Hand-over after the visit to the underwater inspection contractor

They check fish-farm nets, dam intakes and quay walls with two-person crews, and divers are now too slow for the round. They want a small tethered underwater vehicle (an ROV) with a camera, flown from the bank or a workboat. We would build 30 a year.

What they need:
- Their reels stay. Each holds 150 m of 4 mm tether with one twisted pair, rated at 1,000 N. The vehicle must work at the end of it, straight down, in fresh and sea water from 2 to 20 °C. Dry parts to IP68.
- If it snags, the crew hauls at the tether's full rating, from astern, from the quarter or from overhead. Nothing may break.
- One person lifts it: 15 kg at most, ready to dive.
- With its own leads plugged in and the tether off, it fits a case 600 x 480 x 260 mm inside.
- It moves ahead, sideways, up and down, and turns on the spot. 1 m/s ahead and sideways in still water.
- Live video with depth and heading. The pilot looks 50° up and down without tilting the vehicle. Intakes are dark, so it brings its own light.
- 4 hours of slow inspection on a charge. A flat battery is changed on deck with wet hands, without tools and without opening anything dry.
- It carries 1 kg (weight in water) of the customer's instruments.
- If link or power is lost, it comes up by itself.
- Their own workshop repairs it with hand tools, and must reach the electronics without cutting or unsoldering a lead.

On our side: we are a small-batch marine equipment builder with machining, sheet-metal, printing, plastics and electronics benches. Regular suppliers do castings, mouldings, forgings, extrusions, welding, rubber, springs, gears and coatings.

# The design

**What the water and the tether ask**

150 m of water is 1.5 MPa. I size the dry parts for twice that, 3.0 MPa, because a leak ends the vehicle. The other large load is the 1,000 N haul. Thrust is small beside both.

For 1 m/s I take the whole outline, 0.42 x 0.23 m, as a bluff body: 0.5 x 1025 x 1.2 x 0.097 = 60 N, and nearly the same sideways.

**Six propellers round two tubes**

Two stern thrusters and one vertical would be simplest, but they can't go sideways. Four level thrusters at 45° give ahead, sideways and turning. For heave, one central vertical thruster would need the place of the dry housing, so I use two, in ducts at either side.

One large housing for battery and electronics would have to be opened on a wet deck. I use two tubes: electronics and camera above in a 110 mm tube, and the battery below in a 74 mm pod that slides out astern. Buoyancy then lies high and weight low. There are 4 mm between the tubes. Ducts of 110 mm bore, 115 mm off the centreline, pass the upper tube with 2.5 mm to spare.

The frame floods. Its side frames, floor, decks and saddles are polypropylene, 12 mm sheet and 20 mm plate, routed. It is lighter than water, so the frame needs no foam to carry it; aluminium would. The screws go into threads in the plates' edges.

The level thrusters stand on 38 mm feet, which puts their line at 14 + 38 + 53 = 105 mm, between my estimates for the centre of mass (100) and of drag (109). I still expect about 11° of pitch at full surge.

**Thrust, torque and current**

Each thruster is a flooded outrunner driving a 76 mm propeller directly in a nozzle, for 52 N. A gearbox would need oil and a shaft seal; this has neither. If the nozzle takes a third of the thrust, the blades need about 35 N x 85 mm / 2π = 0.47 N m, against 0.5 rated and 0.6 peak. Blade friction comes on top, so torque must be measured, and the pitch cut if it runs over. The shaft runs in acetal sleeves wetted by the water. Their grooved thrust face has about 100 mm², so the full 52 N puts 0.5 MPa on it. At 3,500 rpm it rubs at 1.8 m/s, and whether acetal lasts at that has to be proved by a long run.

The supply is held to 57 A, of which 54 go to the thrusters. Four of them get 13.5 A x 14.4 V = 194 W each. Thrust goes with power to the 2/3, so from 52 N at 390 W each gives 33 N, and at 45° the four give about 92 N. That covers the 60 N ahead. Sideways two run in reverse and push less; how much less has to be measured.

The camera tilts on a servo at the dome's centre. Some 25 g at 20 mm needs 0.005 N m, and the servo is rated at 0.1.

**Keeping 3 MPa out**

The main tube is 6061 with a 3.5 mm wall, 3.0 mm at the seal seats: 3.0 x 55 / 3.0 = 55 MPa against a yield of 240. Collapse as a short tube comes at about 15 MPa. A 5 mm wall would add a third of a kilo, which I can't float.

Each cap has two O-rings of 2.5 mm cord in 2 mm of room, a 20 % squeeze. The tube's mouth is bored wider, so that the rings reach their seat without being squeezed across the screw holes.

The flat rear cap is the weaker piece. It is 10 mm thick with 13 ports. Carried on the tube at a radius of 54 mm it sees 1.24 x 1.5 x 54² / 10² = 54 MPa at 150 m, and about double at a hole's edge. The large ports' seal recesses leave 8.4 mm: 154 MPa there, and 307 at 300 m, past yield. So the cap sets the vehicle's limit, and must be thicker to reach my 3.0 MPa.

The leads of thrusters, lamps and battery are potted in their penetrators with the cores apart, so water can't creep into the housing along the inside of a damaged jacket.

**Where the haul goes**

Pulling on the plug would tear it out. A braided grip passes the pull to a quick link, a cord strop and a 12 mm aluminium knee, which is screwed to both deck and floor. The tether stays slack between grip and plug. An eye on the deck alone would bend the plastic. I estimate 145 MPa in the knee with the pull from overhead, still to be proved.

**Floating, and the red cover**

Foam of 250 kg/m³ fills the room under the fairing and beside the pod. I expect 12.6 kg against 12.66 litres displaced. Seven steel plates at the bow trim it, four to port and three to starboard to balance the knee. Taking them off frees 0.3 kg for instruments. The other 0.7 kg hangs on the vertical pair, 7 N of their 104, until it gets foam of its own.

The fairing is 3 mm ABS, vacuum-formed in a hollow tool, with 2° of splay in its skirt for release. An injection mould makes no sense for 30 a year. For the same reason nozzles, motor bases, propellers and duct liners are printed in nylon powder, which also lets the stern nozzles have their grilles in one piece. Caps and fittings are turned and anodised.

**Cables, building and repair**

All leads enter the rear cap. Their penetrators pass plain holes and are held by nuts, so they come out without twisting. The bundles loop round astern, so the stern nozzles have grilles with about 8 mm between the rings.

The thrusters are built first, then floor, saddles, lamps, lower floats, decks, ducts and side frames. The main housing is closed on the bench with its leads attached, laid in its saddles and clamped. Foam and fairing follow, and the pod goes in last.

For repair, eight screws free the fairing. With the two clamps off, the pod out and the rear cap's three screws undone, the tube slides forward off its electronics. A hole in the floor lets a driver reach the lowest screw. No lead is cut or unsoldered.

Camera, computer, modem, speed controllers, sensors, lamps' LEDs, connectors and pack are bought. The pack is 14.4 V x 21 Ah = 302 Wh. Seven soft strips pass its heat to the pod tube: 3 W/m K over 7 x 5 x 199 mm at 2.7 mm thick is 7.7 W/K.

**Against the brief**

- 150 m, IP68: stresses hold at 150 m, at 154 MPa of 240 in the rear cap; to be pressure-tested, rear cap first.
- Haul at 1,000 N: to be tested in all three directions. The plastic plates are meant for a snag or snatch, not a long hang; the crews must say how long they haul. Before the test I have to work out the stress round the plates' screws, and how much of the pull reaches the fairing's stern bracket.
- Reels: kept; the vehicle needs only the tether's one pair. The bank's modem, screen and controls aren't in the model yet.
- 15 kg: 12.6 kg estimated, rounded up to 13 in the specification; to be weighed.
- Case: met. 427.5 mm over the screw heads, 230 high, under 495 long over the battery lead's loop.
- Directions of travel: met by the layout.
- 1 m/s: to be tested. In a cross current a long tether drags more than the thrusters give; 100 m of it at 1 m/s is nearly 250 N.
- Video, depth, heading, light: depth and light are met with bought units: a 30 bar sensor for 16 bar, and two 1,500 lm LED modules. The picture over the full 150 m of tether is to be tested. The heading is to be tested at full current. A compass on our own control board would sit near the motor currents, so a 1 g module has its place at the top of the camera bracket, 110 mm ahead of the power board. The pack carries the same current all along under that housing. If its go and return lie 20 mm apart, 137 mm below the compass, 57 A gives 200 x 57 x 20 / 137² = 12 µT there, against some 17 µT of the earth's level field: up to 45° of error on the worst heading, as arcsin(12 / 17). So the control board corrects the reading by the current measured; if a tenth is left over, that is 4°. The cells' steel cans disturb it too, so it is calibrated with the pod in. The lamps' bezels leave the beam open to about 78° from its axis.
- 50° up and down: met, with 60°. Looking down, the pod's thumb screw shows in the lower part of the picture at 50°, and just below the middle at 60°.
- 4 hours: 302 Wh / 75 W = 4.0 h, with nothing in hand. Cells give less at 2 °C, so it is missed there: the pack must grow or the draw fall; then to be tested.
- Battery change: no tools and nothing dry opened, just one thumb screw and one plug. The plug seals once mated but isn't specified for mating wet, so its contacts must be dried first, and with wet hands that is a miss. Plug and socket must be of a type specified for mating wet at 70 A, which may be bigger and dearer; whether the socket fits the pod's cap beside the vent plugs and relief valve must still be checked. Then to be tested with wet hands.
- 1 kg payload: the thrusters carry it, but holding up 0.7 kg takes about 14 W more, so the 4 hours are then missed: 302 Wh / 89 W = 3.4 h. There is no mount made for instruments; small ones can use the floor's free ballast threads. The full load needs a plate on those threads, with foam of its own to lift the 0.7 kg: 0.7 / (1 - 0.25) = 0.93 litre, and more for what plate and screws weigh in water. Where it sits and what it adds in drag have to be worked out.
- 2 to 20 °C: to be tested at full current in warm water. I expect the cells within 25 K of the water; the pilot is warned at 50 °C.
- Comes up by itself: missed with the full 1 kg aboard, unless the part held up by thrust is dropped or given its own float; the foam on the instruments' plate must be that float, and the rise is to be tested with the full load too. Without payload, to be tested: I expect only 0.03 kg of lift in fresh water and 0.37 in the sea, so each vehicle is trimmed in a pool. The tether's weight in water isn't counted; the contractor must give it, and more foam carry it.
- Repair: met for the electronics. A motor's windings are bonded and potted in, so a burnt one is changed together with its base and lead.

**Still open**

- The wet-mating battery connector and the instruments' plate with its foam aren't yet in the model that follows. Nor are the thicker rear cap, the bigger pack or lower draw, or the bank's modem, screen and controls. All of them hold up its release.
- What the connector, the thicker cap and a bigger pack add in weight must be carried by more foam near them, as there is so little lift in fresh water. The model doesn't have this foam yet either; room for it has still to be found, clear of the pod's way out. The ballast can't make up for it: its 0.3 kg is counted for the instruments, and taking it off the bow for a heavier connector astern would let the stern sink.

design.py (build123d, millimetres) builds the pieces and their assembly, and ends with product, the parts list, where each made piece names the folder of its shop programs. Its other words: bodies: what moves as one, the first standing still; joins: how the copies of a body hold; joints: a tree, each at 0 in the pose drawn; cables: drawn only; order: each copy with the way it comes from, and how far; show: about six seconds of the product at work; yearly: how many are made in a year; spec: the ratings, loads, sizes and flows of such a product; drives: what moves each axis; tools: tool points with their payload; balances: it walks, flies, swims or balances. Part 1 of 4:

FILE: design.py
"""Six-thruster observation ROV: flooded plate frame, red fairing over foam, dry main housing and a swappable battery pod.
The bow points to -x, starboard is +y."""
import functools
import math
from bisect import bisect
from itertools import accumulate

from build123d import *


PITCH = {2: 0.4, 2.5: 0.45, 3: 0.5, 4: 0.7, 5: 0.8, 6: 1}
CLEAR = {2: 2.4, 3: 3.4, 4: 4.5, 5: 5.5, 6: 6.6}
SINK = 2.24  # head of an ISO 10642 screw, in diameters
INSERT_D, INSERT_L = 4, 6
PILOT_SMALL, PILOT = 1.7, 2.3  # for thread-forming screws of 2.2 and 2.9
BREAK, GLUE_PLAY = 0.5, 0.04
SIDES = (-1, 1)
CORNERS = [(a, b) for a in SIDES for b in SIDES]

# Frame
PLATE_T = DECK_T = 12
FRAME_X, FRAME_Y = -6, 199  # middle of the side frames, and their inner faces
FRAME_HALF, FRAME_H = 208, 230
FRAME_OUTLINE = [(165, 0), (FRAME_HALF, 42), (FRAME_HALF, 182), (148, FRAME_H)]
FRAME_R, WINDOW_R, EDGE_R = 48, 6, 2
POST_X, RAIL_LOW, RAIL_MID, RAIL_TOP = 177, 34, (135, 168), 199
MIDDLE_WINDOWS = [[(42, RAIL_TOP), (56, RAIL_MID[1])], [(148, RAIL_MID[0]), (88, RAIL_LOW)]]
END_WINDOWS = [[(64, RAIL_TOP), (152, RAIL_TOP), (POST_X, 180), (POST_X, RAIL_MID[1]), (78, RAIL_MID[1])], [(POST_X, 132), (POST_X, 58), (152, RAIL_LOW), (113, RAIL_LOW)]]
FRAME_SCREW_L, EDGE_THREAD = 25, 17
FLOOR_Z, FLOOR_HALF, FLOOR_SCREWS = 2, 130, (-108, -52, 0, 52, 108)  # five screws along each lower rail
FLOOR_TOP = FLOOR_Z + PLATE_T
FLOOR_BOW, FLOOR_BOW_HALF = -197, 34  # the tongue that carries the pod stop
JET_Y, JET_D = 125, 116
ACCESS_X, ACCESS_D = 102, 18  # with the pod out, a driver reaches the rear cap's lowest screw and pry notch from below
FOOT_SIZE, FOOT_R, FOOT_H, FOOT_SUNK = (56, 30), 5, 38, 6  # the feet lift the line of thrust to between the centres of mass and drag
DECK_Z, DECK_SCREWS = 137, (-75, -25, 25, 75)
DECK_TOP = DECK_Z + DECK_T
DECK_IN, DECK_R, DECK_MOUTH = 56, 8, 56
DECK_OUTLINE = [(159, DECK_IN), (159, 126), (148, 152), (100, FRAME_Y)]
NOZZLE_WAY = [(15, -39), (26, -40), (26, 40), (15, 39), (0, 33)]  # half a window of the deck, into which a nozzle rises either way round
SADDLE_X, SADDLE_T, SADDLE_R, SADDLE_HALF = 66, 20, 6, 54
SADDLE_OUTLINE = [(SADDLE_HALF, FLOOR_TOP), (SADDLE_HALF, 60), (85, 125), (85, DECK_Z)]
SADDLE_FOOT_Y, SADDLE_DECK_Y = 44, 77
CLAMP_Y, CLAMP_HALF, CLAMP_BAND, CLAMP_GAP, CLAMP_EAR_Z, CLAMP_THREAD, CLAMP_R = 67, 74, 5, 1, 166, 13, 3.5
BALLAST_SIZE, BALLAST_X, BALLAST_Y, BALLAST_PITCH = (60, 35, 3), -100, 170, 20  # trims it level; it goes aft, or off, for a payload
BALLAST_STACKS = {-1: 4, 1: 3}  # plates on each side; the odd one to port offsets the tether anchor
BALLAST_XS = (60, 80, 100, 120)  # its threads, at each corner of the floor
ANCHOR_IN, ANCHOR_T, ANCHOR_SCREW_Y, ANCHOR_SCREW_L, ANCHOR_THREAD = DECK_IN, 12, 63, 20, 10  # a knee to starboard, abaft the stern saddle, which takes the tether's pull to deck and floor
ANCHOR_X, ANCHOR_DECK_XS, ANCHOR_FLOOR_XS = SADDLE_X + SADDLE_T / 2, (84, 114, 140), (82, 95)
ANCHOR_OUTLINE = [(ANCHOR_X, FLOOR_TOP, 0), (101, FLOOR_TOP, 0), (101, 31, 4), (87, 31, 5), (103, 111, 20), (176, 123, 16), (189, 144, 16), (189, 165, 10), (167, 165, 10), (164, DECK_Z, 5), (ANCHOR_X, DECK_Z, 0)]  # corners and their radii
ANCHOR_EYE, EYE_D, EYE_BREAK = (178, 154), 8, 1.5  # behind the stern hood, and as high as the battery lead rises
ANCHOR_RELIEF, ANCHOR_RELIEF_AT, ANCHOR_RELIEF_T = (16, 48, 5), (98, 105), 5  # for the rim of the stern nozzle
CLIP_W, CLIP_T, CLIP_EAR, CLIP_THREAD = 10, 1.6, 4.5, 11
CLIP_BORES = {"Small clip": 3.8, "Lead clip": 6.1, "Large clip": 10.1, "Twin clip": 12.4}  # they pinch a lamp's lead, a thruster's, one of each, and two thrusters'
DECK_CLIP, STRUT_CLIP, FLOOR_CLIP, SADDLE_CLIP_Z = (60, 182), (153, 118), (SADDLE_X, 86), 44  # their screws

# Fairing
SHELL_WALL, SHELL_DRAFT, SHELL_WAIST = 3, 2, 175  # the skirt splays to leave the forming tool
SPINE_FOOT, SHELL_BLEND = 135, 8
FORM_FOOT, FORM_RIM, SHELL_RIM = SPINE_FOOT - 10, DECK_TOP - 5, DECK_TOP + 0.5  # the sheet is drawn deeper than the rim, and trimmed
WING_ROWS = [(FORM_FOOT, 163, 190, 4.3), (163, 161.5, 188.5, 4.3), (181, 159, 185, 4.3), (192, 150, 174, 4.1), (199, 137, 154, 3.8),
             (203, 125, 124, 3.5), (205, 117, 94, 3.4), (207, 111, 70, 3.6), (211, 102, 48, 4)]  # height, half length, half width, fullness
SPINE_ROWS = [(-184, 56, 190, 4), (-182, 61, 197, 4), (-175, 66, 203, 4.2), (-155, 68, 210, 4.5), (-110, 68, 215, 5), (0, 68, 216, 5),
              (90, 70, 215, 5), (115, 76, 210, 5), (142, 81, 200, 6), (171, 83, 189, 7), (181, 83, 185, 7)]  # place, half width, top, fullness
DUCT_Y, DUCT_D = 115, 110
NOTCH_X, NOTCH_W, NOTCH_R, STERN_X = -145, 86, 26, 171
FLOAT_SLOTS, FLOAT_SLOT_W = [((-99, 132), (-87, 117)), ((98, 134), (82, 119))], 11  # middle and inner end
VENT_XS, VENT_Y, VENT_SIZE = (-109, -47, 49, 111), 44, (12, 3.5)
AIR_HOLE_X, AIR_HOLE_D = 110, 4
SHELL_POSTS, POST_D, POST_BORE, POST_FLOOR, KEY_HOLE_D = [(135, 140), (141, 88)], 10, 6.2, 4, 4  # the shell's holes pass a key, and keep the screws in their posts
RIB_GAP, RIB_END, RIB_TOP, RIB_BOND, POST_GAP, LINER_GAP = 1, 8, 174, 0.22, 0.3, 0.5  # each bracket's rib lines the shell's skirt a glue line from it; posts and liners stand further off
LINER_WALL, LINER_Z, LINER_EAR_R, LINER_EAR_T, LINER_EARS, LINER_SEAT = 2.5, 124, 64, 3, (90, 227, 313), 56
LIP_D, LIP_BORE, LIP_Z = DUCT_D - 1, DUCT_D - 4, 178  # the liners' lips centre the shell
DECK_BORE = DUCT_D + 2 * LINER_WALL + 1
FOAM_X, FOAM_Y, FOAM_H, FOAM_R, FOAM_EDGE, FOAM_SLOT = (20, 153), (57, 180), 35, 86, 12, (26, 77)  # a hull clamp lifts out through the slot
FOAM_BOLTS, FOAM_BOLT_L, FOAM_SEAT, FOAM_WELL, FOAM_NOTCH = [(124, 77), (80, 142)], 40, 29, 14, 13
CROWNS = [(140, 165, 80, 41), (138, 160, 80, 43), (133, 149, 72, 45), (128, 142, 72, 47), (122, 126, 68, 49), (116, 99, 60, 51)]  # half length, half width, corner and height of the floats' steps, 1 or more inside the shell
CROWN_H = CROWNS[-1][-1]
FOAM_POCKET, FOAM_EAR_D, FOAM_POCKET_H = (54, 52, 11), 30, 7.5  # over a nozzle, and over a duct liner's ear
ARCH_OUTLINE, ARCH_L, ARCH_XS, ARCH_BOND = [(56, 168), (56, 199), (46, 205.5), (30, 208.5)], 54, (-132, -54, 0), 0.1  # floats between main housing and spine
BELLY_OUTLINE = [(12, 132), (12, 54), (24, 54), (24, FLOOR_TOP), (46, FLOOR_TOP), (55, 56), (55, 132)]  # floats beside the pod and under the main housing, clear of jets and lamps
BELLY_L, BELLY_XS = 28, (-104, -56, -28, 0, 28, 76)  # they stand on the floor, and end with the tube
BELLY_GAPS, BELLY_ROD, ROD_L, ROD_WASHER = (0.5, 1.5), (41, 92), 225, (15, 5.3, 1.2)  # a rod holds them to the saddles, so that tube and pod slide past them

# Pressure housings
HULL_Z, HULL_D, HULL_BORE, HULL_L, HULL_FLANGE, HULL_CAP_BORE = 150, 110, 103, 260, 10, 84  # 47 MPa in the wall at 300 m
DOME_X, DOME_R, DOME_WALL, DOME_RIM_D, DOME_RIM_T = -166, 44, 4.5, 96, 5
HULL_FRONT = DOME_X + HULL_FLANGE
HULL_REAR = HULL_FRONT + HULL_L
RING_T, RING_PCD, RING_SCREWS = 8, 103, 8
DOME_SEAL, DOME_GROOVE = (84, 2.5), (84, 91, 2)  # bore and cord; groove inside, outside and depth
POD_FRONT, POD_Z, POD_D, POD_BORE, POD_L, POD_FLANGE, POD_CAP_BORE, POD_PLAY = -170, 54, 74, 67, 300, 8, 48, 0.4
POD_BOSS, POD_POCKET = (30, 13), 56
POD_INSERT, POD_INSERT_THREAD, POD_THREAD = (10, 1, 12.5), 11, (13.5, 15.5)  # a closed M6 insert, M10 x 1 outside, keeps the sea from the cap's thread; depths tapped and drilled
STOP_BUSH, STOP_BUSH_FLANGE, NYLON_T = (8, 6.4, 2.8), (15, 1), 1.6  # nylon keeps the steel stop from cap and thumb screw
POD_LEAD_IN, SADDLE_LEAD_IN = 3, 2  # they catch the pod's nose when it droops
DOWEL_D, DOWEL_L, DOWEL_SEAT, DOWEL_R = 4, 12, 6, 10  # it keeps the pod from turning, and is of plastic so as not to bridge the nylon
SEAT_OVER, SEAT_L, LEAD_IN = 1, 24, 1.5  # seal seats are bored 1 over the stock's bore
MOUTH_OVER, MOUTH_L = 0.5, 8.5  # the mouths are wider still, so that the O-rings pass the screw holes unharmed
SPIGOT_L, SPIGOT_PLAY, CORD, GROOVE_W, GROOVE_H, GROOVES = 22, 0.1, 2.5, 3.4, 2, (11, 16.2)
LOCK_Z, LOCK_ANGLES, LOCK_SUNK, LOCK_THREAD = 5.5, (45, 135, 270), 0.2, 6.5  # radial screws of the caps
PRY_W, PRY_DEPTH, PRY_D, PRY_ANGLES = 2.5, 4, 32, (90, 270)  # notches for a blade between each cap and its tube
SMALL_PORT = dict(thread=10, pitch=1, seal=1.5, recess=(14, 1.2), head=17, flats=13, relief=8.6, nose=12, sleeve=16, boot=8)  # M10 x 1 penetrator
LARGE_PORT = dict(thread=16, pitch=1.5, seal=2, recess=(21, 1.6), head=24, flats=19, relief=13.8, nose=18, sleeve=24, boot=16)  # M16 x 1.5 penetrator
STUB_L, SHORT_STUB_L, RELIEF_W, COLLAR_T, HEAD_L, NUT_T, PORT_PLAY = 15, 10, 2.5, 2, 8, 3, 0.2
SOCKET_L, PLUG_L, KNOB_L = 18, 46, 36
LEAD_PORTS, LAMP_PORT, SOCKET_PORT = [(19, -4), (25, -21.5), (9.5, -31.5)], (21.5, 25), (34.5, 9)  # out and up from the axis, with room for a socket spanner on each
CABLE_PORTS, SOCKET_PORTS = ([(-s * y, w) for y, w in places for s in SIDES] for places in ([*LEAD_PORTS, LAMP_PORT], [SOCKET_PORT]))
VENT_PORT, POWER_PORT, DEPTH_PORT = (0, -13.5), (0, 8), (0, 33)  # the vent lies well below the stern hood
TAPPED_PORTS = [*SOCKET_PORTS, VENT_PORT]
POD_PORTS = [(18 * math.cos(math.radians(a)), 18 * math.sin(math.radians(a))) for a in (200, 270, 340)]
POD_SOCKET_AT = (0, 15)
PENETRATOR_TAIL, PENETRATOR_BORE, POWER_TAIL, POWER_BORE, PLUG_TAIL = (11, 24, 12), 5.5, (18, 30, 17), 10.5, (9, 28)  # tails: across, to their ends, and how far a jacket goes into the resin
CUP_WALL, CUP_BED, BEAD_L = 1, 3, 1.5  # potting cups: their wall, and the resin under the jacket's end
LEAD_D, CORD_D, POWER_LEAD_D = 6.3, 4, 12  # thruster leads; tether and lamp leads; battery lead
CORES = {LEAD_D: [(2.2, 1.4, a) for a in (210, 90, 330)], CORD_D: [(1.3, 0.9, a) for a in (210, 90, 330)],  # thin-walled cores of 2 and 0.5 mm2: across, and where they lie in the jacket
         POWER_LEAD_D: [(4.4, 2.3, 180), (4.4, 2.3, 0), (1.3, 3, 90), (1.3, 3, 270)]}  # 2 x 6 mm2 and the thermistor's pair, under 1.5 of jacket
SENSOR_BORE, SENSOR_FLOOR, SENSOR_THREAD, SENSOR_BOARD, SENSOR_WASHER = 9, -7, 6.4, (8.8, 1), (5, 0.8)  # the washer bears on the board, clear of the ceramic
SENSOR_BASE, SENSOR_NECK, SENSOR_H, SENSOR_WAIST, SENSOR_SEAL = (3.3, 0.65), 3, 2.75, (2, 1.2, 2.25), (1.8, 0.8)  # MS5837-30BA: ceramic, cap, and the waist for its O-ring
SENSOR_RING_L, SENSOR_NOSE, SENSOR_KEY = 5.5, (8.5, 1.5), 5  # a hollow key turns the ring over the sensor's wires
PACK_L, PACK_D, CELL_D, CELL_L, CELL_R, PAD_D, PAD_T, PAD_SQUEEZE = 210, 66, 18.4, 65, 21.6, 66, 4, 1
PACK_COLLAR, PACK_PLUG, PACK_PLUG_AT, PACK_SOCKET = (58, 40), (10, 20, 16), (-10, 9), (15, 20)  # the collar leaves room for the plug and its pigtail
PACK_X, CELL_RINGS, OUTER_CELLS, SPACER_T = POD_FRONT + SPIGOT_L + PAD_T - PAD_SQUEEZE, 3, 7, 2
GAP_PAD, CORE_RIB_W, CORE_RIBS = (5, 3), 3, (0, 2, 5)  # soft strips pass the outer cells' heat to the tube, and ribs the middle cells' to those
STOP_T, STOP_W, STOP_FOOT, STOP_SCREW, STOP_TOP_R, STOP_FORK = 3, 64, 31, (22, 24), 14, (14, 26)  # its foot is forked under the pod
POD_TIP = POD_FRONT - POD_FLANGE - POD_BOSS[1]
STOP_X = POD_TIP - STOP_BUSH_FLANGE[1]

# Inside the main housing; u runs aft from the dome's centre, w up from the axis
TRAY_T, TRAY_W, TRAY_TOP, TRAY_FRONT, TRAY_RING, TRAY_SILL, TRAY_SCREW_R, TRAY_ANGLES, TRAY_THREAD = 2, 96, -6, 40, (41, 50), 4, 46, (30, 90, 150), 7
TRAY_REAR = HULL_FLANGE + HULL_L - SPIGOT_L
STANDOFF_D, STANDOFF_L = 4.2, 8
BOARD_T, BOARD_R, BOARD_HOLE_D, BATTERY_POST_HOLE = 1.6, 3, 3.2, 4.3
POWER_U, POWER_SIZE, POWER_HOLES = 197, (88, 70), (78, 60)
CONTROL_U, CONTROL_SIZE, CONTROL_HOLES = 114, (70, 70), (60, 60)
TRAY_SLOTS, TRAY_SLOT_Y, TRAY_SLOT, GROMMET_T = (CONTROL_U, POWER_U), 40, (58, 10), 0.8
BATTERY_POST, SWITCH_PLUG, LAMP_PLUG, FEED_PLUG = (36.5, 8), (9, -31), (29.5, 29.5), (-40, 0)  # on the power board
ESC_PLUG_XS, ESC_PLUG_Y, ESC_PLUG_PITCH, PULSE_PLUG_Y = (-17.5, 0, 17.5), 15, 7.2, 31  # XT60 and pulse sockets, on each side of it
LINK_PLUG, DEPTH_PLUG, COMPUTER_PLUG, MODEM_PLUG, SERVO_PLUG, LEAK_PLUG, HEAT_PLUG, COMPASS_PLUG = (24, 0), (14, 26), (0, -21), (-28, -12), (-28, 12), (-14, 26), (24, -20), (-28, 0)  # on the control board
PH_PITCH, XH_PITCH = 2, 2.5  # JST sockets: XH feeds computer and modem, so that no sensor's PH plug fits their 5 V
MODEM_U, MODEM_SIZE, MODEM_HOLES, MODEM_INLET = 60, (30, 56), (22, 48), (4, -17, 9)
COMPUTER_U, COMPUTER_SIZE, COMPUTER_HOLES = 88, (85, 56), (58, 49)  # Raspberry Pi hole pattern
HEADER_Y, HEADER_H, HEADER_PITCH, HEADER_PAIRS, ETHERNET_Y = 24.5, 10, 2.54, 20, -18  # its 40-pin header counts from the end away from the sockets, with the even pins at the board's edge
COMPUTER_PINS = {"red": 4, "black": 6, "green": 10, "white": 8}  # 5 V, ground, RXD and TXD, for the control board's 5 V, ground, TX and RX
ESC_US, ESC_YS, ESC_SIZE = (172, 220), (-21, 0, 21), (30, 17, 7)
MOTOR_SOCKET, MOTOR_PLUG_L, MOTOR_PLUG_NOSE, PLUG_GRIP = (8, 14, 7), 10, (5, 12, 5), 0.04
BRACKET_D, BRACKET_T, BRACKET_RIM, BRACKET_FOOT, BRACKET_SCREW = HULL_BORE - 1, 4, 6, (14, 8), (47, 38)
TONGUE_H, TONGUE_R, CRADLE_Y, CRADLE_T, CRADLE_BACK, CRADLE_BOSS = 18, 12.3, 20, 2.5, 13.5, 3
SERVO_U, SERVO_Y, SERVO_H, SERVO_EAR_Y, SERVO_EAR_T, SERVO_SCREWS = (-6, 16.8), (-12.5, 10), 12.2, 3.5, 2.5, (-8.4, 19.2)
HORN_D, HORN_T, HORN_SCREW, PIVOT_D, PIVOT_BORE, PIVOT_L = 14, 2.5, 4.5, 5, 3, 3.5
PROBE_SIZE, PROBE_W = (4, 12, 4), -48
COMPASS_SIZE, COMPASS_W = (3, 23, 13), 41.5  # at the top of the camera bracket, away from the motors' currents
CAMERA_SIZE, CAMERA_HOLES, LENS_D, LENS_L, TILT = 32, 28, 14, 15, 60
CAMERA_U = -CRADLE_BACK - CRADLE_T - CRADLE_BOSS

# Thrusters; z runs with the flow from the middle of the nozzle, x toward the pad
VERTICAL_Z, THRUSTER_X, THRUSTER_Y = 146, 109, 113
NOZZLE_R, THROAT_R, NOZZLE_HALF, PAD_X, PAD_W, PAD_HOLES = 50, 39.5, 25, 53, 28, 19
GUARD_Z, GUARD_RINGS, GUARD_RING, GUARD_SPOKES, GUARD_SPOKE = 21.5, (22.5, 32), (4, 1.2), 8, (6, 1.4)  # a grille in the stern nozzles' exits keeps the loops of cable from the blades
ARM_ANGLES, LUG_X, LUG_W, LUG_Z, ARM_SEAT = (45, 135, 225, 315), (35, 45), 8, (-22.5, -13.5), 47.5
ARM_SCREW_Z = sum(LUG_Z) / 2
HUB_R, BASE_Z, BASE_STEP, STATOR_Z, TUBE_END = 20, (-30, -18), (18.5, 1.5), (-15, 4), 4.5
STATOR_D, STATOR_BORE, MAGNET_RING_D, MAGNET_RING_BORE, MAGNET_RING_Z = 28, 12, 35, 32.1, (-14, 9)
STATOR_SEAT = STATOR_BORE - 0.1
SLEEVE_D, SLEEVE_L, SLEEVE_FLANGE, SLEEVE_PRESS = 8, 6, (14, 1.5), 0.06  # knurled
SLEEVE_BORE = 6.1  # inside the stator the press closes it by 0.055, and water and warmth by 0.045 more, which leaves the journal its 0.1 of play
WATER_GROOVE, FLUSH_D, FLUSH_R, TIP_HOLE_D = (1.5, 0.5), 4, 11, 3  # air leaves the rotor's bell, and water runs past stator and thrust faces
SHAFT_D, SHAFT_PLAY, SHAFT_END_D, SHAFT_PRESS, SHAFT_FLAT, END_PLAY = 6, 0.1, 5, 0.024, 0.5, 0.1  # its press seat is knurled
COLLAR_D, COLLAR_L, COLLAR_PLAY = 14, 6, 0.4  # it is set with a feeler gauge to 0.5 of end play in all, as water and warmth lengthen the nylon base
COLLAR_Z = BASE_Z[0] - SLEEVE_FLANGE[1] - COLLAR_PLAY - COLLAR_L
ROTOR_Z, PROP_SCREW_R, PROP_WALL = (TUBE_END + SLEEVE_FLANGE[1] + END_PLAY, 13), 10, 3
NOSE_TIP, NOSE_SCREW_R, NOSE_SEAT = -66, 14, -35
LEAD_R, LEAD_WAY, LEAD_BEND = 12, 7, 19  # the lead bends out through the side of the nose cone
WELL_R, SPLICE_X, SPLICE_Z, JACKET_L = (STATOR_SEAT / 2 + 2, 16), 6, -26, 7  # the room in which its cores are spliced to the windings and potted
PROP_PITCH, BLADES, BLADE_Z, SPINNER_TIP = 85, 3, -2, 47
BLADE_ROWS = [(14, 20, 2.8), (21, 27, 2.4), (28, 33, 2), (34, 28, 1.6), (37.3, 15, 1.3)]  # radius, chord and thickness of the 76 mm propeller

# Lamps; z runs with the light from the back of the body
LAMP_X, LAMP_Y, LAMP_Z, LAMP_D, LAMP_L = -110, 60, 36, 32, 40  # on the floor beside the pod
LAMP_THREAD, LAMP_SHOULDER, LAMP_RELIEF, LAMP_LIP_D, LAMP_BORES = 30, 26, (28.4, 2), 24, [(21, 28), (16, 10)]  # M30 x 1; bores: across and floor
WINDOW_D, WINDOW_T, BEZEL_D, BEZEL_Z, BEZEL_THREAD, BEZEL_OPENING = 28, 4, 35, (29, 46.5), 11, 23
BULB_R, BULB_WALL, LED_POST_D, LED_D = 11, 2.5, 14, 6  # the LED stands at the centre of a glass dome, which doesn't narrow its beam in water: 75 degrees to each side, for the camera's whole tilt
HOLDER_X, HOLDER_T, HOLDER_HALF, HOLDER_NECK, HOLDER_SCREWS, HOLDER_LUG, HOLDER_SLIT, HOLDER_PINCH = -120, 15, 25, 20, (-19, 19), (32, 13), 4.5, 26

# Tether
THIMBLE_AT, THIMBLE_SIZE, THIMBLE_ROOT, THIMBLE_EYE = (272, 20, 134), (40, 26, 12), (34, 20, 9), (26, 12)
GRIP_AT, GRIP_WAY, GRIP_D, GRIP_L = (306, 17, 176), (-2, -3, -16), 5.2, 100  # a braided sleeve that closes on the tether as it is pulled
LINK_AT, LINK_WAY, LINK_WIRE, LINK_INSIDE, LINK_NUT = (260, 50, 150), (12, -2, 1), 4, (32, 12), (7, 12)  # the quick link between the strop and the grip's eye


def half_section(*points):
    """A closed outline of (radius, height) points, to revolve about z."""
    with BuildSketch(Plane.XZ) as section:
        Polygon(*points, align=None)
    return section.sketch


def mirrored(points):
    """The whole outline of which points are the right half."""
    return [*points, *((-x, y) for x, y in reversed(points))]


def square(a, b=None):
    """Four places, a apart one way and b the other."""
    return [(i * a / 2, j * (b or a) / 2) for i, j in CORNERS]


def polar(radius, angle):
    return radius * math.cos(math.radians(angle)), radius * math.sin(math.radians(angle))


def facing(origin, way):
    """A place whose z points out of a face."""
    return Plane(origin, z_dir=way).location


def radial(radius, angle, z):
    return facing((*polar(radius, angle), z), (*polar(1, angle), 0))


def drill_depth(d, depth):
    return depth + 3 * PITCH[d]


def tapped(d, depth):
    """A blind tapped hole at each current place."""
    Hole(d / 2, depth)
    Hole((d - PITCH[d]) / 2, drill_depth(d, depth))


def countersunk(d, depth):
    CounterSinkHole(CLEAR[d] / 2, SINK * d / 2, depth, 90)


def rod(d, z0, z1, at=(0, 0), mode=Mode.ADD):
    with Locations((*at, (z0 + z1) / 2)):
        Cylinder(d / 2, abs(z1 - z0), mode=mode)


def block(xs, ys, zs, mode=Mode.ADD):
    with Locations(tuple(sum(span) / 2 for span in (xs, ys, zs))):
        Box(*(abs(b - a) for a, b in (xs, ys, zs)), mode=mode)


def about(size, middle=0):
    return middle - size / 2, middle + size / 2


# ---------------------------------------------------------------- frame

FRAME_SCREWS = [(x, FLOOR_Z + PLATE_T / 2) for x in FLOOR_SCREWS] + [(x, DECK_Z + DECK_T / 2) for x in DECK_SCREWS]
FRAME_HOLES, FRAME_CLIP_HOLES = [(x - FRAME_X, z) for x, z in FRAME_SCREWS], [(s * STRUT_CLIP[0], STRUT_CLIP[1]) for s in SIDES]


@functools.cache
def side_frame_plan():
    with BuildSketch() as plan:
        Polygon(*mirrored(FRAME_OUTLINE), align=None)
        fillet(plan.vertices(), FRAME_R)
        for corners in [*map(mirrored, MIDDLE_WINDOWS), *([(s * x, z) for x, z in w] for w in END_WINDOWS for s in SIDES)]:
            with BuildSketch(mode=Mode.SUBTRACT) as window:
                Polygon(*corners, align=None)
                fillet(window.vertices(), WINDOW_R)
    return plan.sketch


def make_side_frame():
    with BuildPart() as frame:
        extrude(side_frame_plan(), PLATE_T, dir=(0, 0, 1))
        fillet(frame.edges().filter_by(Plane.XY), EDGE_R)
        for d, places in ((CLEAR[5], FRAME_HOLES), (4, FRAME_CLIP_HOLES)):
            with Locations(places):
                Hole(d / 2)
    return frame.part


FLOOR_EDGE_HOLES = [((x, s * FRAME_Y, PLATE_T / 2), (0, s, 0)) for s in SIDES for x in FLOOR_SCREWS]
FLOOR_SADDLE_HOLES = square(2 * SADDLE_X, 2 * SADDLE_FOOT_Y)
FLOOR_BALLAST_HOLES = [p for x in BALLAST_XS for p in square(2 * x, 2 * BALLAST_Y)]
FLOOR_FOOT_HOLES = [(x + u, y + v) for x, y in square(2 * THRUSTER_X, 2 * THRUSTER_Y) for u, v in (polar(PAD_HOLES / math.sqrt(2), a) for a in range(0, 360, 90))]
FLOOR_HOLDER_HOLES = [(HOLDER_X, s * LAMP_Y + y) for s in SIDES for y in HOLDER_SCREWS]
FLOOR_STOP_HOLES = [(STOP_X - STOP_T + STOP_SCREW[0], s * STOP_SCREW[1]) for s in SIDES]
FLOOR_ANCHOR_HOLES, FLOOR_CLIP_HOLES = [(x, -ANCHOR_SCREW_Y) for x in ANCHOR_FLOOR_XS], [(FLOOR_CLIP[0], s * FLOOR_CLIP[1]) for s in SIDES]


@functools.cache
def floor_plan():
    with BuildSketch() as plan:
        Rectangle(2 * FLOOR_HALF, 2 * FRAME_Y)
        Rectangle(-FLOOR_BOW, 2 * FLOOR_BOW_HALF, align=(Align.MAX, Align.CENTER))
        fillet(plan.vertices(), WINDOW_R)
        with Locations([(0, s * JET_Y) for s in SIDES]):
            Circle(JET_D / 2, mode=Mode.SUBTRACT)
        with Locations((ACCESS_X, 0)):
            Circle(ACCESS_D / 2, mode=Mode.SUBTRACT)
    return plan.sketch


def make_floor_plate():
    """Its countersinks look up here, and down in the vehicle."""
    with BuildPart() as floor:
        extrude(floor_plan(), PLATE_T)
        for d, places in ((5, FLOOR_SADDLE_HOLES + FLOOR_ANCHOR_HOLES), (4, FLOOR_HOLDER_HOLES)):
            with Locations([(*p, PLATE_T) for p in places]):
                countersunk(d, PLATE_T)
        with Locations([(*p, PLATE_T) for p in FLOOR_FOOT_HOLES]):
            CounterBoreHole(CLEAR[3] / 2, POST_BORE / 2, FOOT_SUNK)
        for d, places in ((5, FLOOR_BALLAST_HOLES + FLOOR_STOP_HOLES), (4, FLOOR_CLIP_HOLES)):
            with Locations(places):
                Hole(d / 2)
        with Locations([facing(*hole) for hole in FLOOR_EDGE_HOLES]):
            tapped(5, EDGE_THREAD)
    return floor.part


@functools.cache
def thruster_foot_plan():
    with BuildSketch() as plan:
        with Locations(((FOOT_SIZE[0] - FOOT_SIZE[1]) / 2, 0)):
            RectangleRounded(*FOOT_SIZE, FOOT_R)
    return plan.sketch


def make_thruster_foot():
    with BuildPart() as foot:
        extrude(thruster_foot_plan(), FOOT_H)
        with Locations(square(PAD_HOLES)):
            Hole(CLEAR[3] / 2)
    return foot.part


def both_ends(points):
    return [(s * x, y) for x, y in points for s in SIDES]


DECK_EDGE_HOLES = [((x, FRAME_Y, DECK_T / 2), (0, 1, 0)) for x in DECK_SCREWS]
DECK_LINER_HOLES = [(x, DUCT_Y + y) for x, y in (polar(LINER_EAR_R, a) for a in LINER_EARS)]
DECK_SADDLE_HOLES, DECK_CLAMP_HOLES = both_ends([(SADDLE_X, SADDLE_DECK_Y)]), both_ends([(SADDLE_X, CLAMP_Y)])
DECK_ANCHOR_HOLES, DECK_CLIP_HOLES = [(x, ANCHOR_SCREW_Y) for x in ANCHOR_DECK_XS], both_ends([DECK_CLIP])


@functools.cache
def deck_plan():
    with BuildSketch() as window:
        Polygon(*NOZZLE_WAY, *((-x, -y) for x, y in NOZZLE_WAY), align=None)
        fillet(window.vertices(), WINDOW_R)
    with BuildSketch() as plan:
        Polygon(*mirrored(DECK_OUTLINE), align=None)
        fillet(plan.vertices(), DECK_R)
        with Locations([Location((s * THRUSTER_X, THRUSTER_Y), -45 * s) for s in SIDES]):
            add(window.sketch, mode=Mode.SUBTRACT)
        with Locations((0, DUCT_Y)):
            Circle(DECK_BORE / 2, mode=Mode.SUBTRACT)
        with Locations((0, DECK_IN)):
            Rectangle(DECK_MOUTH, DECK_MOUTH, mode=Mode.SUBTRACT)
    return plan.sketch


def make_deck_plate():
    with BuildPart() as deck:
        extrude(deck_plan(), DECK_T, dir=(0, 0, 1))
        with Locations([(*p, DECK_T) for p in DECK_SADDLE_HOLES + DECK_ANCHOR_HOLES]):
            countersunk(5, DECK_T)
        for d, places in ((CLEAR[4], DECK_CLAMP_HOLES), (INSERT_D, both_ends(SHELL_POSTS)), (3, DECK_LINER_HOLES), (4, both_ends(FOAM_BOLTS) + DECK_CLIP_HOLES)):
            with Locations(places):
                Hole(d / 2)
        with Locations([facing(*hole) for hole in DECK_EDGE_HOLES]):
            tapped(5, EDGE_THREAD)
    return deck.part


SADDLE_HOLES = [((s * y, z, SADDLE_T / 2), (0, way, 0), d, depth) for s in SIDES for y, z, way, d, depth in (
    (SADDLE_FOOT_Y, FLOOR_TOP, -1, 5, EDGE_THREAD), (SADDLE_DECK_Y, DECK_Z, 1, 5, EDGE_THREAD), (CLAMP_Y, DECK_Z, 1, 4, CLAMP_THREAD))]
SADDLE_HOLES += [((s * SADDLE_HALF, SADDLE_CLIP_Z, SADDLE_T / 2), (s, 0, 0), 4, CLIP_THREAD) for s in SIDES]


@functools.cache
def saddle_plan():
    with BuildSketch() as plan:
        Polygon(*mirrored(SADDLE_OUTLINE), align=None)
        fillet(plan.vertices().filter_by_position(Axis.Y, FLOOR_TOP + 1, DECK_Z - 1), SADDLE_R)
        for d, z in ((HULL_D, HULL_Z), (POD_D + POD_PLAY, POD_Z)):
            with Locations((0, z)):
                Circle(d / 2, mode=Mode.SUBTRACT)
    return plan.sketch


SADDLE_ROD_HOLES = [(s * BELLY_ROD[0], BELLY_ROD[1]) for s in SIDES]


def make_saddle():
    with BuildPart() as saddle:
        extrude(saddle_plan(), SADDLE_T, dir=(0, 0, 1))
        chamfer(saddle.edges().filter_by(GeomType.CIRCLE).filter_by(lambda e: abs(2 * e.radius - POD_D - POD_PLAY) < 0.01).group_by(Axis.Z)[-1], SADDLE_LEAD_IN)
        with Locations(SADDLE_ROD_HOLES):
            Hole(CLEAR[5] / 2)
        for at, way, d, depth in SADDLE_HOLES:
            with Locations(facing(at, way)):
                tapped(d, depth)
    return saddle.part


@functools.cache
def hull_clamp_plan():
    foot = DECK_TOP + CLAMP_GAP
    with BuildSketch() as plan:
        with Locations((0, HULL_Z)):
            Circle(HULL_D / 2 + CLAMP_BAND)
        with Locations((0, foot)):
            Rectangle(2 * CLAMP_HALF, CLAMP_EAR_Z - foot, align=(Align.CENTER, Align.MIN))
            Rectangle(2 * CLAMP_HALF, HULL_D, align=(Align.CENTER, Align.MAX), mode=Mode.SUBTRACT)
        fillet(plan.vertices().filter_by_position(Axis.Y, CLAMP_EAR_Z - 1, CLAMP_EAR_Z + 1).filter_by_position(Axis.X, -CLAMP_Y, CLAMP_Y), CLAMP_R)
        with Locations((0, HULL_Z)):
            Circle(HULL_D / 2, mode=Mode.SUBTRACT)
            Rectangle(HULL_D, HULL_D, align=(Align.CENTER, Align.MAX), mode=Mode.SUBTRACT)
    return plan.sketch


def make_hull_clamp():
    with BuildPart() as clamp:
        extrude(hull_clamp_plan(), SADDLE_T, dir=(0, 0, 1))
        with Locations([facing((s * CLAMP_Y, CLAMP_EAR_Z, SADDLE_T / 2), (0, 1, 0)) for s in SIDES]):
            Hole(CLEAR[4] / 2)
    return clamp.part


HOLDER_FACE, HOLDER_THREAD = LAMP_Z - FLOOR_TOP, 11.5


@functools.cache
def lamp_holder_plan():
    with BuildSketch() as plan:
        half = [(HOLDER_FACE, HOLDER_HALF), (0, HOLDER_HALF), (-HOLDER_NECK, HOLDER_LUG[1]), (-HOLDER_LUG[0], HOLDER_LUG[1])]
        Polygon(*half, *((x, -y) for x, y in reversed(half)), align=None)
        fillet(plan.vertices().filter_by_position(Axis.X, -HOLDER_NECK - 1, 1), CLAMP_R)
        Circle(LAMP_D / 2, mode=Mode.SUBTRACT)
        Rectangle(HOLDER_LUG[0], HOLDER_SLIT, align=(Align.MAX, Align.CENTER), mode=Mode.SUBTRACT)
    return plan.sketch


def make_lamp_holder():
    with BuildPart() as holder:
        extrude(lamp_holder_plan(), HOLDER_T, dir=(0, 0, 1))
        with Locations([facing((HOLDER_FACE, y, HOLDER_T / 2), (1, 0, 0)) for y in HOLDER_SCREWS]):
            tapped(4, HOLDER_THREAD)
        for side, d in ((1, CLEAR[4]), (-1, 4)):
            with Locations(facing((-HOLDER_PINCH, side * HOLDER_LUG[1], HOLDER_T / 2), (0, side, 0))):
                Hole(d / 2, HOLDER_LUG[1])
    return holder.part


@functools.cache
def ballast_plan():
    with BuildSketch() as plan:
        RectangleRounded(*BALLAST_SIZE[:2], BOARD_R)
        with GridLocations(2 * BALLAST_PITCH, 0, 2, 1):
            Circle(CLEAR[5] / 2, mode=Mode.SUBTRACT)
    return plan.sketch


def make_ballast():
    with BuildPart() as ballast:
        extrude(ballast_plan(), BALLAST_SIZE[2])
    return ballast.part


ANCHOR_HOLES = [((x, z, ANCHOR_IN + ANCHOR_T - ANCHOR_SCREW_Y), (0, way, 0)) for xs, z, way in ((ANCHOR_DECK_XS, DECK_Z, 1), (ANCHOR_FLOOR_XS, FLOOR_TOP, -1)) for x in xs]


@functools.cache
def anchor_plan():
    with BuildSketch() as plan:
        Polygon(*(corner[:2] for corner in ANCHOR_OUTLINE), align=None)
        for x, z, r in ANCHOR_OUTLINE:
            if r:
                fillet(plan.vertices().sort_by_distance((x, z, 0))[0], r)
    return plan.sketch


def anchor_relief():
    with BuildSketch() as plan:
        with Locations(ANCHOR_RELIEF_AT):
            RectangleRounded(*ANCHOR_RELIEF)
    return plan.sketch


def make_tether_anchor():
    """z = 0 is its outboard face. Arm and leg turn a pull in any direction into forces in the planes of deck and floor."""
    with BuildPart() as anchor:
        extrude(anchor_plan(), ANCHOR_T, dir=(0, 0, 1))
        extrude(anchor_relief(), ANCHOR_RELIEF_T, dir=(0, 0, 1), mode=Mode.SUBTRACT)
        with Locations([facing((*ANCHOR_EYE, z), (0, 0, way)) for z, way in ((0, -1), (ANCHOR_T, 1))]):
            CounterSinkHole(EYE_D / 2, EYE_D / 2 + EYE_BREAK, ANCHOR_T / 2, 90)
        with Locations([facing(*hole) for hole in ANCHOR_HOLES]):
            tapped(5, ANCHOR_THREAD)
    return anchor.part


def bend_section(t):
    """A right-angled bend of inside radius t between a leg along +x on z = 0 and one along +z at x = 0 to t."""
    with BuildSketch(Plane.XZ) as section:
        with Locations((2 * t, 2 * t)):
            Circle(2 * t)
            Circle(t, mode=Mode.SUBTRACT)
        Rectangle(2 * t, 2 * t, align=Align.MIN, mode=Mode.INTERSECT)
    return section.sketch


@functools.cache
def stop_legs():
    """Foot and upright of the pod stop, each from the outside of the bend along +x."""
    with BuildSketch() as foot:
        with Locations((2 * STOP_T, 0)):
            Rectangle(STOP_FOOT - 2 * STOP_T, STOP_W, align=(Align.MIN, Align.CENTER))
        fillet(foot.vertices().group_by(Axis.X)[-1], WINDOW_R)
        with Locations((STOP_FORK[0], 0)):
            RectangleRounded(STOP_FOOT, STOP_FORK[1], WINDOW_R, align=(Align.MIN, Align.CENTER), mode=Mode.SUBTRACT)
        with Locations([(STOP_SCREW[0], s * STOP_SCREW[1]) for s in SIDES]):
            Circle(CLEAR[5] / 2, mode=Mode.SUBTRACT)
    with BuildSketch() as upright:
        height = POD_Z - FLOOR_TOP
        half = [(2 * STOP_T, STOP_W / 2), (STOP_TOP_R, STOP_W / 2), (height + STOP_TOP_R, STOP_TOP_R)]
        Polygon(*[(x, -y) for x, y in half], *reversed(half), align=None)
        fillet(upright.vertices().group_by(Axis.X)[-1], STOP_TOP_R)
        with Locations((height, 0)):
            Circle(STOP_BUSH[0] / 2 + 0.1, mode=Mode.SUBTRACT)
        with Locations((height - DOWEL_R, 0)):
            Circle(CLEAR[DOWEL_D] / 2, mode=Mode.SUBTRACT)
    return foot.sketch, upright.sketch


UPRIGHT = Plane((0, 0, 0), x_dir=(0, 0, 1), z_dir=(-1, 0, 0))  # where the second leg of a bent piece lies


def make_pod_stop():
    foot, upright = stop_legs()
    with BuildPart() as stop:
        extrude(foot, STOP_T, dir=(0, 0, 1))
        extrude(bend_section(STOP_T), STOP_W / 2, both=True)
        extrude(UPRIGHT * upright, STOP_T, dir=(1, 0, 0))
    return stop.part


# ---------------------------------------------------------------- fairing and floats

def even(rows, count):
    """Rows at even steps, on curves that pass through the given ones and never overshoot them."""
    steps = [math.dist(a[:3], b[:3]) for a, b in zip(rows, rows[1:])]
    rates = [[(v - u) / h for u, v in zip(a, b)] for a, b, h in zip(rows, rows[1:], steps)]
    slopes = [rates[0], *([2 * p * q / (p + q) if p * q > 0 else 0 for p, q in zip(a, b)] for a, b in zip(rates, rates[1:])), rates[-1]]
    out = []
    for i in range(count):
        s, k = i * sum(steps) / (count - 1), 0
        while k < len(steps) - 1 and s > steps[k]:
            s, k = s - steps[k], k + 1
        t, h = s / steps[k], steps[k]
        out.append([(1 + 2 * t) * (1 - t) ** 2 * a + t * (1 - t) ** 2 * h * p + t * t * (3 - 2 * t) * b + t * t * (t - 1) * h * q
                    for a, b, p, q in zip(rows[k], rows[k + 1], slopes[k], slopes[k + 1])])
    return out


def quarter(a, b, fullness, count):
    """Evenly spaced points on a quarter of a full ellipse, from (a, 0) to (0, b)."""
    turns = (math.pi / 4 * (1 - math.cos(k * math.pi / 400)) for k in range(401))
    fine = [(a * max(math.cos(t), 0) ** (2 / fullness), b * math.sin(t) ** (2 / fullness)) for t in turns]
    run = [0, *accumulate(math.dist(p, q) for p, q in zip(fine, fine[1:]))]
    points = []
    for s in (run[-1] * k / count for k in range(1, count)):
        i = bisect(run, s) - 1
        points.append(tuple(u + (v - u) * (s - run[i]) / (run[i + 1] - run[i]) for u, v in zip(fine[i], fine[i + 1])))
    return [(a, 0), *points, (0, b)]


def inset(grid, wall, closed):
    """A net of points, each moved inward along the surface's normal."""
    def across(points, k, closed):
        return points[(k + 1) % len(points)] - points[k - 1] if closed else points[min(k + 1, len(points) - 1)] - points[max(k - 1, 0)]
    columns = list(zip(*grid))
    return [[p + across(columns[j], k, False).cross(across(row, j, closed)).normalized() * wall for j, p in enumerate(row)] for k, row in enumerate(grid)]


@functools.cache
def wing(wall=0):
    """The two lobes of the fairing as one cushion; with wall, the room inside it."""
    rows, grid = even(WING_ROWS, 30), []
    for z, a, b, fullness in rows:
        corner = quarter(a, b, fullness, 8)
        grid.append([Vector(s * x, s * y, z) for s in (1, -1) for x, y in corner[:-1] + [(-x, y) for x, y in corner[:0:-1]]])
    grid = inset(grid, wall, True)
    for k in (0, -1):
        grid[k] = [Vector(p.X, p.Y, rows[k][0] - wall) for p in grid[k]]
    return Solid.make_loft([Wire([Edge.make_spline(ring, periodic=True, parameters=list(range(len(ring) + 1)))]) for ring in grid])


def splay(z, size):
    return 1 + (SHELL_WAIST - z) * math.tan(math.radians(SHELL_DRAFT)) / size


@functools.cache
def spine(wall=0):
    """The raised middle of the fairing, from the bow hood to the stern hood; with wall, the room inside it."""
    rows, grid, half = even(SPINE_ROWS, 40), [], -SPINE_ROWS[0][0]
    for x, a, top, fullness in rows:
        corner = [(a, FORM_FOOT - wall)] + [(y, SPINE_FOOT + z) for y, z in quarter(a, top - SPINE_FOOT, fullness, 11)]
        grid.append([Vector(x * splay(z, half), y * splay(z, a), z) for y, z in corner[:-1] + [(-y, z) for y, z in corner[::-1]]])
    grid = [[Vector(p.X, p.Y, FORM_FOOT - wall) if j in (0, len(arch) - 1) else p for j, p in enumerate(arch)] for arch in inset(grid, wall, False)]
    for k in (0, -1):
        grid[k] = [Vector(rows[k][0] * splay(p.Z, half) + wall, p.Y, p.Z) for p in grid[k]]
    return Solid.make_loft([Wire([Edge.make_spline(arch, parameters=list(range(len(arch)))), Edge.make_line(arch[-1], arch[0])]) for arch in grid])


def fairing(wall=0):
    """The port half of wings and spine, blended into each other; with wall, the room inside."""
    with BuildPart() as skin:
        add(wing(wall))
        add(spine(wall))
        split(bisect_by=Plane.XY.offset(FORM_RIM))
        fillet(skin.edges().filter_by_position(Axis.Z, SHELL_WAIST, FRAME_H).filter_by_position(Axis.Y, -DUCT_Y, -VENT_Y), SHELL_BLEND + wall)
        split(bisect_by=Plane.XZ)
    return skin.part


SHELL_SCREWS = [(a * x, b * y) for x, y in SHELL_POSTS for a, b in CORNERS]
VENTS = [(x, s * VENT_Y) for x in VENT_XS for s in SIDES]


def float_slot(middle, end, side):
    with BuildSketch() as slot:
        SlotCenterPoint((middle[0], side * middle[1]), (end[0], side * end[1]), FLOAT_SLOT_W)
    return slot.sketch


def make_shell():
    slots = [float_slot(*slot, side) for slot in FLOAT_SLOTS for side in SIDES]
    with BuildPart() as shell:
        add(fairing())
        add(fairing(SHELL_WALL), mode=Mode.SUBTRACT)
        split(bisect_by=Plane.XY.offset(SHELL_RIM))
        split(bisect_by=Plane.YZ.offset(STERN_X), keep=Keep.BOTTOM)
        mirror(about=Plane.XZ)
        with BuildSketch():  # ducts, bow notch, flood slots, air vents and screw holes
            with Locations([(0, s * DUCT_Y) for s in SIDES]):
                Circle(DUCT_D / 2)
            with Locations((NOTCH_X, 0)):
                RectangleRounded(NOTCH_W, NOTCH_W, NOTCH_R, align=(Align.MAX, Align.CENTER))
            add(slots)
            with Locations(VENTS):
                SlotOverall(*VENT_SIZE, rotation=90)
            with Locations(SHELL_SCREWS):
                Circle(KEY_HOLE_D / 2)
            with Locations((AIR_HOLE_X, 0)):
                Circle(AIR_HOLE_D / 2)
        extrude(amount=FRAME_H, mode=Mode.SUBTRACT)
    return shell.part

@functools.cache
def make_shell_bracket_a():
    """Two screw posts on a rib, under the corner of the shell abaft the starboard duct. It is screwed to the deck first, and the shell is bonded on to it there."""
    near, far = SHELL_POSTS[1][1] - RIB_END, SHELL_POSTS[0][1] + RIB_END
    with BuildPart() as posts:
        for at in SHELL_POSTS:
            rod(POST_D, DECK_TOP, FRAME_H, at)
            block((at[0], FRAME_HALF), about(POST_D - 2, at[1]), (DECK_TOP, FRAME_H))
        add(wing(SHELL_WALL + POST_GAP), mode=Mode.INTERSECT)
    with BuildPart() as bracket:
        with BuildSketch(Plane.XY.offset(DECK_TOP)):
            with Locations((FOAM_X[1] / 2, near)):
                Rectangle(FOAM_X[1], far - near, align=Align.MIN)
            add(float_blank(RIB_GAP), mode=Mode.SUBTRACT)
        extrude(amount=RIB_TOP - DECK_TOP)
        add(wing(SHELL_WALL + RIB_BOND), mode=Mode.INTERSECT)
        add(posts.part)
        with Locations([(*p, FRAME_H) for p in SHELL_POSTS]):
            CounterBoreHole(CLEAR[3] / 2, POST_BORE / 2, FRAME_H - DECK_TOP - POST_FLOOR)
    return bracket.part


def make_shell_bracket_b():
    return mirror_image(make_shell_bracket_a())


def make_duct_liner():
    """The starboard one, in place; it carries a vertical thruster by its pad."""
    with BuildPart() as lip:
        rod(LIP_D, LIP_Z, FRAME_H, (0, DUCT_Y))
        add(wing(), mode=Mode.INTERSECT)
    with BuildPart() as liner:
        rod(DUCT_D + 2 * LINER_WALL, DECK_TOP, FRAME_H, (0, DUCT_Y))
        add(wing(SHELL_WALL + LINER_GAP), mode=Mode.INTERSECT)
        add(lip.part)
        rod(DUCT_D + 2 * LINER_WALL, LINER_Z, DECK_TOP, (0, DUCT_Y))
        with BuildSketch(Plane.XY.offset(DECK_TOP)):
            for (x, y), angle in zip(DECK_LINER_HOLES, LINER_EARS):
                inward = polar(-POST_D / 2, angle)
                SlotCenterPoint((x + inward[0], y + inward[1]), (x, y), POST_D)
            with Locations(DECK_LINER_HOLES):
                Circle(CLEAR[3] / 2, mode=Mode.SUBTRACT)
        extrude(amount=LINER_EAR_T)
        rod(DUCT_D, LINER_Z, LIP_Z, (0, DUCT_Y), Mode.SUBTRACT)
        rod(LIP_BORE, LIP_Z, FRAME_H, (0, DUCT_Y), Mode.SUBTRACT)
        block(about(PAD_W + 2), (DUCT_Y + PAD_X, DUCT_Y + DUCT_D / 2), (LINER_Z, VERTICAL_Z + PAD_W / 2))
        with Locations([facing((x, DUCT_Y + LINER_SEAT, VERTICAL_Z + z), (0, 1, 0)) for x, z in square(PAD_HOLES)]):
            countersunk(3, 2 * LINER_WALL)
            Cylinder(SINK * 3 / 2, LINER_WALL, align=(Align.CENTER, Align.CENTER, Align.MIN), mode=Mode.SUBTRACT)
    return liner.part


def float_blank(grown=0):
    with BuildSketch() as plan:
        with Locations((FOAM_X[0], FOAM_Y[0] - grown)):
            Rectangle(FOAM_X[1] - FOAM_X[0] + grown, FOAM_Y[1] - FOAM_Y[0] + 2 * grown, align=Align.MIN)
        fillet(plan.vertices().group_by(Axis.X)[-1].sort_by(Axis.Y)[-1], FOAM_R + grown)
    return plan.sketch


@functools.cache
def float_plan():
    """The float abaft the starboard duct."""
    with BuildSketch() as plan:
        add(float_blank())
        with Locations((0, DUCT_Y)):
            Circle(DECK_BORE / 2 + 0.5, mode=Mode.SUBTRACT)
        with Locations((SADDLE_X, 0)):
            RectangleRounded(*FOAM_SLOT, FOAM_WELL / 2, align=(Align.CENTER, Align.MIN), mode=Mode.SUBTRACT)
        for x, y in SHELL_POSTS:
            SlotCenterPoint((x + FOAM_NOTCH, y), (x, y), FOAM_NOTCH, mode=Mode.SUBTRACT)
    return plan.sketch


def float_pocket():
    with BuildSketch() as plan:
        with Locations((THRUSTER_X, THRUSTER_Y)):
            RectangleRounded(*FOAM_POCKET, rotation=-45)
    return plan.sketch


@functools.cache
def make_float_a():
    with BuildPart() as foam:
        with BuildSketch():
            RectangleRounded(2 * FOAM_X[1], 2 * FOAM_Y[1], FOAM_R)
        extrude(amount=FOAM_H)
        fillet(foam.edges().group_by(Axis.Z)[-1], FOAM_EDGE)
        for x, y, r, height in CROWNS:
            with BuildSketch():
                RectangleRounded(2 * x, 2 * y, r)
            extrude(amount=height)
        extrude(float_plan(), CROWN_H, dir=(0, 0, 1), mode=Mode.INTERSECT)
        extrude(float_pocket(), FOAM_POCKET_H, dir=(0, 0, 1), mode=Mode.SUBTRACT)
        rod(FOAM_EAR_D, 0, FOAM_POCKET_H, DECK_LINER_HOLES[-1], Mode.SUBTRACT)
        with Locations([(*p, CROWN_H) for p in FOAM_BOLTS]):
            CounterBoreHole(CLEAR[5] / 2, FOAM_WELL / 2, CROWN_H - FOAM_SEAT)
    return foam.part


def mirror_image(part):
    with BuildPart() as image:
        mirror(part, Plane.YZ)
    return image.part


def make_float_b():
    return mirror_image(make_float_a())


@functools.cache
def spine_float_plan():
    with BuildSketch() as plan:
        Polygon(*mirrored(ARCH_OUTLINE), align=None)
        with Locations((0, HULL_Z)):
            Circle(HULL_D / 2 + ARCH_BOND, mode=Mode.SUBTRACT)
    return plan.sketch


def make_spine_float():
    with BuildPart() as foam:
        extrude(spine_float_plan(), ARCH_L, dir=(0, 0, 1))
    return foam.part


@functools.cache
def belly_float_plan():
    with BuildSketch() as plan:
        Polygon(*BELLY_OUTLINE, align=None)
        for r, z in ((HULL_D / 2 + BELLY_GAPS[0], HULL_Z), (POD_D / 2 + BELLY_GAPS[1], POD_Z)):
            with Locations((0, z)):
                Circle(r, mode=Mode.SUBTRACT)
    return plan.sketch


def make_belly_float():
    with BuildPart() as foam:
        extrude(belly_float_plan(), BELLY_L, dir=(0, 0, 1))
        with Locations(BELLY_ROD):
            Hole(CLEAR[5] / 2)
    return foam.part


# ---------------------------------------------------------------- pressure housings

def tube_seat(bore):
    """A tube's seal seat as (radius, depth from its end)."""
    seat = (bore + SEAT_OVER) / 2
    mouth = seat + MOUTH_OVER
    return [(mouth + 0.3, 0), (mouth, 0.8), (mouth, MOUTH_L), (seat, MOUTH_L + LEAD_IN), (seat, SEAT_L), (bore / 2, SEAT_L + LEAD_IN)]


def pressure_tube(d, bore, length):
    with BuildPart() as tube:
        revolve(half_section((d / 2, 0), (d / 2, length), *((r, length - z) for r, z in tube_seat(bore)), *reversed(tube_seat(bore))), Axis.Z)
        with Locations([radial(d / 2, a, z) for a in LOCK_ANGLES for z in (LOCK_Z, length - LOCK_Z)]):
            CounterSinkHole(CLEAR[3] / 2, SINK * 3 / 2 + LOCK_SUNK, d - bore, 90)
    return tube.part


def make_hull_tube():
    return pressure_tube(HULL_D, HULL_BORE, HULL_L)


def make_pod_tube():
    return pressure_tube(POD_D, POD_BORE, POD_L)


def spigot_radius(bore):
    return (bore + SEAT_OVER - SPIGOT_PLAY) / 2


def groove_root(bore):
    return bore + SEAT_OVER - 2 * GROOVE_H


def cap_outside(d, bore, flange, edge=BREAK):
    """From the spigot's end to the flange's face; z = 0 is where the tube ends."""
    r = spigot_radius(bore)
    return [(r - BREAK, SPIGOT_L), (r, SPIGOT_L - 2 * BREAK), (r, MOUTH_L), (r + MOUTH_OVER, MOUTH_L - BREAK), (r + MOUTH_OVER, 0), (d / 2, 0), (d / 2, edge - flange), (d / 2 - edge, -flange)]


def pry_centres(d):
    return [polar(d / 2 - PRY_DEPTH + PRY_D / 2, a) for a in PRY_ANGLES]


def end_cap(d, bore, flange, inside, edge=BREAK):
    """A flange with two pry notches, and a spigot with two seal grooves and the threads of the radial screws; inside closes the outline."""
    with BuildPart() as cap:
        revolve(half_section(*cap_outside(d, bore, flange, edge), *inside), Axis.Z)
        for at in pry_centres(d):
            rod(PRY_D, -PRY_W, 0, at, Mode.SUBTRACT)
        for z in GROOVES:
            revolve(half_section((groove_root(bore) / 2, z), (d / 2, z), (d / 2, z + GROOVE_W), (groove_root(bore) / 2, z + GROOVE_W)), Axis.Z, mode=Mode.SUBTRACT)
        with Locations([radial(spigot_radius(bore) + MOUTH_OVER, a, LOCK_Z) for a in LOCK_ANGLES]):
            tapped(3, LOCK_THREAD)
    return cap.part


def cap_bore(bore, pocket=None):
    """The inside of a spigot; a pocket lightens it beyond the radial screws."""
    return [(bore / 2, MOUTH_L), (pocket / 2, GROOVES[0]), (pocket / 2, SPIGOT_L)] if pocket else [(bore / 2, SPIGOT_L)]


def cup(bore, flange, pocket=None):
    return [(0, -flange), (0, 0), (bore / 2, 0), *cap_bore(bore, pocket)]


def ports(size, places, flange, play=0):
    """Tapped; or, with play, plain for a penetrator that a nut holds, so that it goes in and out without twisting its lead."""
    with Locations([facing((*p, -flange), (0, 0, -1)) for p in places]):
        CounterBoreHole((size["thread"] + play) / 2, size["recess"][0] / 2, size["recess"][1], flange)


FLANGE_BORE, FLANGE_THREAD, FLANGE_POCKET = 2 * (DOME_R - DOME_WALL), 7, 92
FLANGE_INSIDE = [(FLANGE_BORE / 2, -HULL_FLANGE), (FLANGE_BORE / 2, 0), (HULL_CAP_BORE / 2, 3), *cap_bore(HULL_CAP_BORE, FLANGE_POCKET)]
RING_HOLES = [polar(RING_PCD / 2, (k + 0.5) * 360 / RING_SCREWS) for k in range(RING_SCREWS)]
TRAY_SCREWS = [polar(TRAY_SCREW_R, a) for a in TRAY_ANGLES]


def make_front_flange():
    with BuildPart() as flange:
        add(end_cap(HULL_D, HULL_BORE, HULL_FLANGE, FLANGE_INSIDE))
        with BuildSketch(Plane.XY.offset(-HULL_FLANGE)):
            Circle(DOME_GROOVE[1] / 2)
            Circle(DOME_GROOVE[0] / 2, mode=Mode.SUBTRACT)
        extrude(amount=DOME_GROOVE[2], mode=Mode.SUBTRACT)
        with Locations([(*p, -HULL_FLANGE) for p in RING_HOLES]):
            tapped(3, FLANGE_THREAD)
    return flange.part


def make_rear_cap():
    with BuildPart() as cap:
        add(end_cap(HULL_D, HULL_BORE, HULL_FLANGE, cup(HULL_CAP_BORE, HULL_FLANGE)))
        ports(SMALL_PORT, CABLE_PORTS, HULL_FLANGE, PORT_PLAY)
        ports(SMALL_PORT, TAPPED_PORTS, HULL_FLANGE)
        ports(LARGE_PORT, [POWER_PORT], HULL_FLANGE, PORT_PLAY)
        ports(LARGE_PORT, [DEPTH_PORT], HULL_FLANGE)
        with Locations([(*p, SPIGOT_L) for p in TRAY_SCREWS]):
            tapped(3, TRAY_THREAD)
    return cap.part


POD_NOSE = [(POD_BOSS[0] / 2, -POD_FLANGE), (POD_BOSS[0] / 2, BREAK - POD_FLANGE - POD_BOSS[1]), (POD_BOSS[0] / 2 - BREAK, -POD_FLANGE - POD_BOSS[1])]
